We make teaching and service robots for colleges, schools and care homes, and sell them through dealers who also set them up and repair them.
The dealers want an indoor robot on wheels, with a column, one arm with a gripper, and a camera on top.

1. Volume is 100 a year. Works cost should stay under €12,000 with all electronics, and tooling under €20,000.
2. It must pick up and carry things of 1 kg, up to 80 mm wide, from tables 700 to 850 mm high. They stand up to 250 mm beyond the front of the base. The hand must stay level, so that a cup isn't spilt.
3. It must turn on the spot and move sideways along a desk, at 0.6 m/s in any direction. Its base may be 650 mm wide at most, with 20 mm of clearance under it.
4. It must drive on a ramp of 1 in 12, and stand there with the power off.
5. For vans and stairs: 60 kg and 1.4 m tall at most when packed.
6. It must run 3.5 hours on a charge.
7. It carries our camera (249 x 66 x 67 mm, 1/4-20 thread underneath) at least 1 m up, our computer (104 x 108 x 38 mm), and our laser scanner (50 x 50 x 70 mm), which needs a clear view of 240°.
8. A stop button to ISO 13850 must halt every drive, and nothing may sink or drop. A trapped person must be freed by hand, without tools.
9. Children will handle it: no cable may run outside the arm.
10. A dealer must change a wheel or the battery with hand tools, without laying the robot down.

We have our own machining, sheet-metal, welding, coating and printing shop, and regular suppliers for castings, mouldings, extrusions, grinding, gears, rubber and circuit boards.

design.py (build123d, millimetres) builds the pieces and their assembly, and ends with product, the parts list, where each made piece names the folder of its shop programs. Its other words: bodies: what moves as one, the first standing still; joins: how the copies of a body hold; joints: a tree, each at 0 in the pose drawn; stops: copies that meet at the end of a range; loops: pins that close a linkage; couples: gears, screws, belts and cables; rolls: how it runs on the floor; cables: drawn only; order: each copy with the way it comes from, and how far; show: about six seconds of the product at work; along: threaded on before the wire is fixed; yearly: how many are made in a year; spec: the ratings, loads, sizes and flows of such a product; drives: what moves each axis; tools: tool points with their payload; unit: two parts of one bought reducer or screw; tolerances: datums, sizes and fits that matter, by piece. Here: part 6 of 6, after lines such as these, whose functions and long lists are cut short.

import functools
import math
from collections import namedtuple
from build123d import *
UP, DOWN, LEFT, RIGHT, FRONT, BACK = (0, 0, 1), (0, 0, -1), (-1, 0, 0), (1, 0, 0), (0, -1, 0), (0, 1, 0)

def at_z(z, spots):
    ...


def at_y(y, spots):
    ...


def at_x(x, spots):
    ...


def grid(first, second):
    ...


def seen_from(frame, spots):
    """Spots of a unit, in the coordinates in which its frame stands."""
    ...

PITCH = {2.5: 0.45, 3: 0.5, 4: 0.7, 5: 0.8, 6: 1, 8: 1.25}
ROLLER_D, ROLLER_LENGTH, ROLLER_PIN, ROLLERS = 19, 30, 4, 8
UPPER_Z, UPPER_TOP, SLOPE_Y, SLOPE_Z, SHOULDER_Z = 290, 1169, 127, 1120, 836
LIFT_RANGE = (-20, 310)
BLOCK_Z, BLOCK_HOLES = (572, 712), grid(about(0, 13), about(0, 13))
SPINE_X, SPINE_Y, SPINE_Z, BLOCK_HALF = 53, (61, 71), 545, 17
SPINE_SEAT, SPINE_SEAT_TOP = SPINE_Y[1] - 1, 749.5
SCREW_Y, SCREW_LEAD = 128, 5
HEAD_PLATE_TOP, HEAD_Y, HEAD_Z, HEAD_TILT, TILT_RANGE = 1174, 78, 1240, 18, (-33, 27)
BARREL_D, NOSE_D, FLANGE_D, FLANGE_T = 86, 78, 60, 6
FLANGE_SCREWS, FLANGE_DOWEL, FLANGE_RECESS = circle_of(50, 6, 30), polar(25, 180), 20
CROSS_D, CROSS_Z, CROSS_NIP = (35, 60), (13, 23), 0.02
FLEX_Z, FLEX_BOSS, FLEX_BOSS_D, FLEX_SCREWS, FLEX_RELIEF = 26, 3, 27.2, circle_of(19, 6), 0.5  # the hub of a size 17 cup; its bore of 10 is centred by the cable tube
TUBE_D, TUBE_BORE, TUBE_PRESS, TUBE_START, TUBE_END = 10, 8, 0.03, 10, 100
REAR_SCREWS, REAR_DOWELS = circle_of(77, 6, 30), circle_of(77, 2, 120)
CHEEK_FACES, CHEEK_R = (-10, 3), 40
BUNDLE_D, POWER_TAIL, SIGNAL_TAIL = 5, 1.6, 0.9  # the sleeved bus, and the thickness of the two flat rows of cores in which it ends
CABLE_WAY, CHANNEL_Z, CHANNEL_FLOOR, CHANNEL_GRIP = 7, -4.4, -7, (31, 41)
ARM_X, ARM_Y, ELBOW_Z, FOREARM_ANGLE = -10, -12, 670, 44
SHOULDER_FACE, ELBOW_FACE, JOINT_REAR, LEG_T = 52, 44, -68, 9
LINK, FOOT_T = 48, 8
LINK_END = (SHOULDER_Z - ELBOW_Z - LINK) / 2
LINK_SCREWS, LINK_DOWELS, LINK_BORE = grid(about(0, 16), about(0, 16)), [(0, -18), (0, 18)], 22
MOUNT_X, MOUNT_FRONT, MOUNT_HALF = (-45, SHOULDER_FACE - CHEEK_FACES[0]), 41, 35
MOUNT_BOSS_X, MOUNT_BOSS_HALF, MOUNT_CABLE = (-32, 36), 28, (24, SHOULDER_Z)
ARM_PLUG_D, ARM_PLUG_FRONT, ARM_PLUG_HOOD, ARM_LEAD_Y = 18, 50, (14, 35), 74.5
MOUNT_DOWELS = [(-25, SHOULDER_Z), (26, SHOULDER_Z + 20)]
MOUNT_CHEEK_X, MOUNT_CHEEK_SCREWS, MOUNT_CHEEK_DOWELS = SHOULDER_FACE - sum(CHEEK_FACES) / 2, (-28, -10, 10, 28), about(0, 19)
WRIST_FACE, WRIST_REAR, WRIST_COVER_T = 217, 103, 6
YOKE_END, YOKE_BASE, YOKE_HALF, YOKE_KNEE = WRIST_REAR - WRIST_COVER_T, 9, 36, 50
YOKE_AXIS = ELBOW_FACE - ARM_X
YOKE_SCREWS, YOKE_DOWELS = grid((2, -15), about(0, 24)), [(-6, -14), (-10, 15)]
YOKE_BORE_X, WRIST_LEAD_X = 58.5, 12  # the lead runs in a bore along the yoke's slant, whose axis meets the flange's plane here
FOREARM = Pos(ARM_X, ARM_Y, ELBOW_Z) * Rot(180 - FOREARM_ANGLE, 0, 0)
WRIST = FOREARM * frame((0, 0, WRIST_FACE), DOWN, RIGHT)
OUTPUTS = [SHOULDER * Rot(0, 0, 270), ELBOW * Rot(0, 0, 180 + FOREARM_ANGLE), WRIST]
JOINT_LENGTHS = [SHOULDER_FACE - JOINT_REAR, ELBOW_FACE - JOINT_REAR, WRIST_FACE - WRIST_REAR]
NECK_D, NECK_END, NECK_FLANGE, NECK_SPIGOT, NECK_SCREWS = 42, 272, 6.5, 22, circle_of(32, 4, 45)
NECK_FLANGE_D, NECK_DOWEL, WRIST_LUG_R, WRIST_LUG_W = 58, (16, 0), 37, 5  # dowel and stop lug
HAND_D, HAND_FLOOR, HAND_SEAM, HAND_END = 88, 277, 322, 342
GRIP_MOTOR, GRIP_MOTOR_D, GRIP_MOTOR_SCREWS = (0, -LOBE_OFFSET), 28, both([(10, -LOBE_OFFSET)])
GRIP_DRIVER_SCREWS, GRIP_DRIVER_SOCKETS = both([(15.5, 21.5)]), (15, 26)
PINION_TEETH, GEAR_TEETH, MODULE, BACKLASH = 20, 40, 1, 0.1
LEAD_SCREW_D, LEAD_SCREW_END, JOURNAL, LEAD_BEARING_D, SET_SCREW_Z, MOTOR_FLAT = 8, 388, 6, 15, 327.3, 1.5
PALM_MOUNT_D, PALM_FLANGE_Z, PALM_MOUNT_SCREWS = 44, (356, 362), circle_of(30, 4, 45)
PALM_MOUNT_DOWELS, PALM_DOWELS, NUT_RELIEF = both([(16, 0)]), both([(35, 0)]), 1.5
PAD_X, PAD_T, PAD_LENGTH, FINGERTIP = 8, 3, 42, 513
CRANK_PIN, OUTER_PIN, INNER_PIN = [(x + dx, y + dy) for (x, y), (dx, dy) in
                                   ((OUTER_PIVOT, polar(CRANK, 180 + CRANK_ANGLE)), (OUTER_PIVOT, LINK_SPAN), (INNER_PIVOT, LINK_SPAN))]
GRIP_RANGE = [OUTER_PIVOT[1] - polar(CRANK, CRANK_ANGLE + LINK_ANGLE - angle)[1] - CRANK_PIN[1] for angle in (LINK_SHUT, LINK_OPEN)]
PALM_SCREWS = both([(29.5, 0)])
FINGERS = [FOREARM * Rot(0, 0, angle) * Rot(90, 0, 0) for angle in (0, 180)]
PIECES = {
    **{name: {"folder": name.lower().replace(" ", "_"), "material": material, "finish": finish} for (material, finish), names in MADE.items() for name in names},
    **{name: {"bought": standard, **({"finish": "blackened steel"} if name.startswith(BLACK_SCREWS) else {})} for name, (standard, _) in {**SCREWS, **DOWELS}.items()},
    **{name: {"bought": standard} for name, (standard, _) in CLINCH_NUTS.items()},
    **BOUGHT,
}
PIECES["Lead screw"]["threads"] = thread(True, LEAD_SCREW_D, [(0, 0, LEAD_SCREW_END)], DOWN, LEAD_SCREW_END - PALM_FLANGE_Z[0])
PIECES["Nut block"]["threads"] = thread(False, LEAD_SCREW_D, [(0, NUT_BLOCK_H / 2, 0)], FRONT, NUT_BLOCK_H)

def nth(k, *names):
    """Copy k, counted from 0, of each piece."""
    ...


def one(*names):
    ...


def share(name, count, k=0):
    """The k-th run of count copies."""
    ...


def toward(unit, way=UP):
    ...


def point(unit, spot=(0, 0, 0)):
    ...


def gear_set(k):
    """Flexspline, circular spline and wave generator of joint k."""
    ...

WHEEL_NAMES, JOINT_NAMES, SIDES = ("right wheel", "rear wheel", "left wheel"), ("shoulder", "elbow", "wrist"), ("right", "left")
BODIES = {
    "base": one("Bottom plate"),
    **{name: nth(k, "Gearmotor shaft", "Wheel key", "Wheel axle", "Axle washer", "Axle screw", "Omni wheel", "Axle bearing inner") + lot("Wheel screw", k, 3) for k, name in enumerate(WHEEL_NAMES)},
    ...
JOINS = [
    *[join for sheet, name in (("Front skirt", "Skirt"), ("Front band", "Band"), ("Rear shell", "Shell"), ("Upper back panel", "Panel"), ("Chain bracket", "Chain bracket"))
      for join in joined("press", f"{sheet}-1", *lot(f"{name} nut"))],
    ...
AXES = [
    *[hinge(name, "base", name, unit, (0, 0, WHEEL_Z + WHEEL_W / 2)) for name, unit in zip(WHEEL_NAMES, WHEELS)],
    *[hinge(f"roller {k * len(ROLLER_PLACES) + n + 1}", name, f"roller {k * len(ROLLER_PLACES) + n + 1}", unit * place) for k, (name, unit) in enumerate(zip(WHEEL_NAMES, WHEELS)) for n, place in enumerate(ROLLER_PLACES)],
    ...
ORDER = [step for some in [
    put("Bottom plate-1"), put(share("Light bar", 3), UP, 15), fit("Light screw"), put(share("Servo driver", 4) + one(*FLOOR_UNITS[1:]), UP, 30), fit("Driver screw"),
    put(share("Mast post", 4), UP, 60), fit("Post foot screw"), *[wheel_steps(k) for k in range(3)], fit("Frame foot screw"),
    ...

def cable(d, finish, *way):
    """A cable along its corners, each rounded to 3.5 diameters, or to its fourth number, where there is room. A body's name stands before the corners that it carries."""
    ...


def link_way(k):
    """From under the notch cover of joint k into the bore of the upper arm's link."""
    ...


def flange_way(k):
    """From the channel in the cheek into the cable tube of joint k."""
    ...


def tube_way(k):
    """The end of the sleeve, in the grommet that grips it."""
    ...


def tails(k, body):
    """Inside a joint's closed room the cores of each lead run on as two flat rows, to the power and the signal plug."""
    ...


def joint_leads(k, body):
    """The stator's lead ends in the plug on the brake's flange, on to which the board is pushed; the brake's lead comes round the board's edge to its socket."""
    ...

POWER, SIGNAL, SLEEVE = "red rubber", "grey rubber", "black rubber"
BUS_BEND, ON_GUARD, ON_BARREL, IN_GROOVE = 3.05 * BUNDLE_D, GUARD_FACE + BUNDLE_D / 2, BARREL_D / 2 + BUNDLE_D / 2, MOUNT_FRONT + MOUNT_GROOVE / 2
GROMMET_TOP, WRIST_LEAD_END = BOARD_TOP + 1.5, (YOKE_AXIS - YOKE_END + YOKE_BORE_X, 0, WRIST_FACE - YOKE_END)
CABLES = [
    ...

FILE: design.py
    # Along the arm, sleeved wherever it leaves a closed room. Each lead is crimped and tested on the bench, threaded with its contacts staggered, and these are then clicked into their housings;
    # an extraction tool takes them out again. The leads twist only between the board's grommet and the next grip, over 130 or more
    cable(POWER_TAIL, POWER, "column", (MOUNT_CABLE[0], ARM_PLUG_FRONT, SHOULDER_Z), (MOUNT_CABLE[0], IN_GROOVE, SHOULDER_Z), (MOUNT_CABLE[0] + 7, IN_GROOVE, SHOULDER_Z)),
    cable(BUNDLE_D, SLEEVE, "column", (MOUNT_CABLE[0] + 7, IN_GROOVE, SHOULDER_Z), (SHOULDER_FACE - CHANNEL_Z, IN_GROOVE, SHOULDER_Z, BUS_BEND), *flange_way(0), "upper arm", *tube_way(0)),
    cable(BUNDLE_D, SLEEVE, "upper arm", *link_way(0), *link_way(1)[::-1]),
    cable(BUNDLE_D, SLEEVE, "upper arm", *tube_way(1), "forearm", *flange_way(1)[::-1], *seen_from(OUTPUTS[1], [(YOKE_BORE_X + CHANNEL_Z, 0, CHANNEL_Z)]), *seen_from(WRIST, [WRIST_LEAD_END])),
    cable(BUNDLE_D, SLEEVE, "forearm", *tube_way(2), "hand", *seen_from(FOREARM, [(0, 0, NECK_END - 8), (0, 0, HAND_FLOOR + GRIP_DRIVER_SOCKETS[0]), (0, 22, HAND_FLOOR + GRIP_DRIVER_SOCKETS[0])])),
    cable(3, SIGNAL, "hand", *seen_from(FOREARM, [(0, y, HAND_FLOOR + z) for y, z in ((22, GRIP_DRIVER_SOCKETS[1]), (8, GRIP_DRIVER_SOCKETS[1]), (-6, 20), (GRIP_MOTOR[1] + GRIP_MOTOR_D / 2 - 1, 20))])),
    *[lead for k, body in enumerate(("upper arm", "upper arm", "forearm")) for lead in joint_leads(k, body) + tails(k, body)],
]


def dowelled(face, holes, position=0.02):
    """The tolerances of a piece that seats on a face and is located by dowels."""
    return {"general": "ISO 2768-mK", "datums": [face], "features": [{"at": spot, "size": "H7", "position": position} for spot in holes]}


product = {
    "name": "Mobile service robot with omni wheels, lifting column, arm and gripper",
    "yearly": 100,
    "pieces": PIECES,
    "bodies": BODIES,
    "joins": JOINS,
    "joints": AXES,
    "stops": [
        {"joint": "lift", "at": LIFT_RANGE[0], "between": ["Nut housing-1", "Lift buffer-1"]},
        {"joint": "lift", "at": LIFT_RANGE[1], "between": ["Nut housing-1", "Lift buffer-3"]},
        {"joint": "gripper", "at": GRIP_RANGE[0], "between": ["Finger pad-1", "Finger pad-2"]},
        {"joint": "gripper", "at": GRIP_RANGE[1], "between": ["Nut block-1", "Palm-1"]},
        *[{"joint": "head tilt", "at": end, "between": ["Tilt clamp screw-1", "Head upright-1"]} for end in TILT_RANGE],
    ],
    "loops": [loop for side, unit in zip(SIDES, FINGERS) for loop in (
        {"between": ["nut block", f"{side} outer link"], "type": "slot", "at": point(unit, (*CRANK_PIN, 0)), "axis": toward(unit), "along": toward(unit, RIGHT)},
        {"between": [f"{side} inner link", f"{side} finger"], "at": point(unit, (*INNER_PIN, 0)), "axis": toward(unit)})],
    "couples": [
        {"follows": "lift screw", "drive": "lift", "ratio": -360 / SCREW_LEAD, "between": ["Ball screw-1", "Ball nut-1"], "unit": True},
        *[{"follows": f"{name} rotor", "drive": name, "ratio": ratio, "between": [gear_set(k)[2], gear_set(k)[0]], "unit": True} for k, (name, ratio) in enumerate(zip(JOINT_NAMES, (100, -100, -50)))],
        {"follows": "lead screw", "drive": "gripper", "ratio": -360 / PITCH[LEAD_SCREW_D], "between": ["Lead screw-1", "Nut block-1"]},
        {"follows": "pinion", "drive": "lead screw", "ratio": -GEAR_TEETH / PINION_TEETH, "between": ["Pinion-1", "Screw gear-1"]},
    ],
    "rolls": {"along": FRONT, "wheels": [[name, *share("Omni roller", 2 * ROLLERS, k)] for k, name in enumerate(WHEEL_NAMES)]},
    "drives": [
        *[{"joint": name, "by": nth(k, "Wheel gearmotor", "Gearmotor shaft"), "rated": 4.8, "peak": 12, "speed": 600, "brake": True} for k, name in enumerate(WHEEL_NAMES)],
        {"joint": "lift", "by": one("Lift motor", "Lift motor shaft"), "rated": 350, "peak": 900, "speed": 60, "brake": True},
        *[{"joint": name, "by": nth(k, "Stator", "Rotor"), "rated": rated, "peak": peak, "speed": speed, "brake": True}
          for k, (name, rated, peak, speed) in enumerate(zip(JOINT_NAMES, (28, 24, 8), (54, 48, 20), (60, 60, 90)))],
        {"joint": "gripper", "by": one("Gripper motor", "Gripper motor shaft"), "rated": 280, "peak": 500, "speed": 6},
    ],
    "tools": [{"on": "Finger pad-1", "at": point(FOREARM, (PAD_X, 0, FINGERTIP - PAD_LENGTH / 2)), "payload_kg": 1}],
    # Rails
    #   Battery, 25.9 V, 30 A, single cores of 4 mm2: plus through the main switch and breaker and the contactor to the distribution block, minus straight to that block.
    #   The precharge relay lies across the contactor and fills the drive rail through 22 ohm; the contactor closes only on a full rail.
    #   Charging, 7 A, 2 x 0.75 mm2: from the socket through the charge guard to the pack. Its diode leaves the socket's pins dead, and its 7.5 A fuse guards socket and lead.
    #   Drive rail, 25.9 V: each branch has its own breaker in the block. Wheel drivers 3 x 10 A and lift driver 15 A, in 2 x 1.5 mm2; arm bus 15 A.
    #   The shunt regulator hangs on the drive rail behind the contactor, and holds it at 31 V when the motors brake and the pack is cut off.
    #   Arm bus: four ETFE cores of AWG 18, two for each pole, and four of AWG 28 (the CAN pair, enable and release), in a braided sleeve. The power plugs are Micro-Fit 3.0,
    #   two contacts of 8.5 A for each pole, and the signal plugs JST GH.
    #   It carries 6.3 A with all drives at their rated load and top speed, and 14.6 A with all at their peak; the wrist's branch carries 2.6 A and 6 A.
    #   Converter: from the main switch through the 6.3 A fuse, so that it stays on at a stop. It gives 24 V 1.5 A to the controller board, 19 V 3 A to the computer,
    #   12 V 1.5 A to the camera adapter and 5 V 1 A to the router.
    #   Release, 25.9 V, 0.5 A for each button: from the pack's side of the main switch through the 2 A fuse. With a flat pack the charger feeds it.
    # Drives
    #   The drivers ramp at 0.8 m/s2, and above 100 of lift they limit each wheel to 2.4 N m.
    #   Lift motor, 5 A and 15 A peak, with encoder and brake: the fourth servo driver and its brake output, one hybrid cable. All four drivers are plugged alike.
    #   Shoulder, elbow and wrist motors, 3 A and 8 A peak in the windings: the bridge on each joint board, by the stator's MR30 plug. Each brake: that board's brake output, by its own plug.
    #   Encoders, both read from the joint board's underside: an optical sensor over the rotor's code disc, and a magnetic one over the output's ring, the only magnet there.
    #   Gripper motor and encoder, 1 A: the gripper driver, at the end of the arm bus.
    #   CAN runs from the controller board through the servo drivers to the block's through terminals, and from there in the arm bus.
    #   It has a 120 ohm terminator at each end, on the controller board and in the gripper driver, and none between.
    # Sensors and stop
    #   Camera: its own lead to the adapter, which has USB 3 from the computer. Scanner, speakers and controller board: USB cables from the computer, which the start button wakes.
    #   Router: Ethernet cable, and a coaxial lead to each antenna. Both limit switches and the three light bars: inputs and outputs of the controller board.
    #   Stop button: one contact lies in the contactor's coil circuit, which the controller board feeds; the board reads the contactor's mirror contact, and gives no enable if it has welded.
    #   The other contact carries the 24 V enable line, in the CAN cable and the arm bus, to every driver and joint board. Without it each bridge is off in hardware and each brake closes:
    #   the arm's brake coils are fed from this line, so that a sinking arm cannot hold them open.
    #   Release buttons, held down, on the rear panel: one opens the wheel brakes, one the lift's and one the arm's, with the robot on or off. Column and arm must be held meanwhile.
    "cables": CABLES,
    "tolerances": {
        **{name: dowelled((BARREL_D / 2 - 1, 0, z), at_z(z - 3, REAR_DOWELS)) for name, z in zip(("Shoulder barrel", "Elbow barrel"), JOINT_LENGTHS)},
        **{name: dowelled((0, 0, 0), at_z(LEG_T / 2, REAR_DOWELS) + [(LINK_END - FOOT_T / 2, y, JOINT_REAR - ARM_X + z) for z, y in LINK_DOWELS]) for name in ("Shoulder bracket", "Elbow bracket")},
        "Upper arm link": dowelled((LINK / 2 - 4, 0, LINK / 2), at_z(LINK / 2 - 3, LINK_DOWELS) + at_z(3 - LINK / 2, LINK_DOWELS)),
        "Elbow yoke": dowelled((YOKE_END, 15, YOKE_AXIS), [(YOKE_END - YOKE_BASE / 2, y, YOKE_AXIS - x) for x, y in YOKE_DOWELS]),
        "Wrist cover": dowelled((0, 15, WRIST_COVER_T), [(x, -y, WRIST_COVER_T - 2) for x, y in YOKE_DOWELS]),
        "Output flange": {"general": "ISO 2768-mK", "datums": [(CROSS_D[0] / 2, 0, sum(CROSS_Z) / 2), (FLANGE_D / 2 - 2, 0, 0)],
                          "features": [{"at": ((TUBE_D - TUBE_PRESS) / 2, 0, sum(CROSS_Z) / 2), "size": "H7", "position": 0.025},
                                       *({"at": spot, "size": "H7", "position": 0.025} for spot in at_z(2, [FLANGE_DOWEL, (FLANGE_RECESS / 2, 0)]))]},
        "Cable tube": {"general": "ISO 2768-mK", "features": [{"at": (TUBE_D / 2, 0, FLEX_Z), "size": "h6", "ra": 0.4}]},
        "Neck": dowelled((FLANGE_RECESS, 0, WRIST_FACE), at_z(WRIST_FACE + NECK_FLANGE / 2, [FLANGE_DOWEL]) + at_z(NECK_END - 2, [NECK_DOWEL])),
        "Spine": dowelled((0, SPINE_SEAT, BLOCK_Z[0]), at_y(sum(SPINE_Y) / 2, MOUNT_DOWELS), 0.035),
        "Shoulder plate": dowelled((0, SPINE_Y[0], SHOULDER_Z), at_y(SPINE_Y[0] - 3, MOUNT_DOWELS) + at_y(MOUNT_FRONT + 3, [(MOUNT_CHEEK_X, SHOULDER_Z + z) for z in MOUNT_CHEEK_DOWELS])),
        "Shoulder cheek": dowelled((MOUNT_FRONT - ARM_Y, 0, sum(CHEEK_FACES) / 2), at_x(MOUNT_FRONT - ARM_Y - 3, grid(MOUNT_CHEEK_DOWELS, [sum(CHEEK_FACES) / 2]))),
        "Gripper housing": dowelled((-NECK_D / 2, 0, NECK_END), at_z(NECK_END + 2, [NECK_DOWEL])),
        "Gear cover": dowelled((0, PALM_MOUNT_D / 2, HAND_END), at_z(HAND_END - 2, PALM_MOUNT_DOWELS)),
        "Palm mount": dowelled((0, PALM_MOUNT_D / 2 - 3, HAND_END), at_z(HAND_END + 2, PALM_MOUNT_DOWELS) + at_z(PALM_FLANGE_Z[1] - 2, PALM_DOWELS)),
        "Palm": dowelled((PALM_SCREWS[0][0], PALM_FLANGE_Z[1], 5), at_y(PALM_FLANGE_Z[1] + 2, PALM_DOWELS)),
    },
    "order": ORDER,
    "show": [
        {"light": True, "seconds": 0.3},
        {"move": {"roll": 300, "lift": 120, "elbow": 46}, "seconds": 1.4},
        {"move": {"shoulder": 80, "elbow": -34, "gripper": GRIP_RANGE[1], "head tilt": 15}, "seconds": 1.4},
        {"move": {"gripper": 6}, "seconds": 0.7},
        {"move": {"lift": 300}, "seconds": 1},
        {"move": {"wrist": 110}, "seconds": 0.8},
        {"move": {"wrist": 0, "shoulder": 20, "elbow": 26, "lift": 100}, "seconds": 1.2},
    ],
    "spec": {"grams": 45000, "volts": 25.9, "watts": 130, "run_hours": 3.5},
}
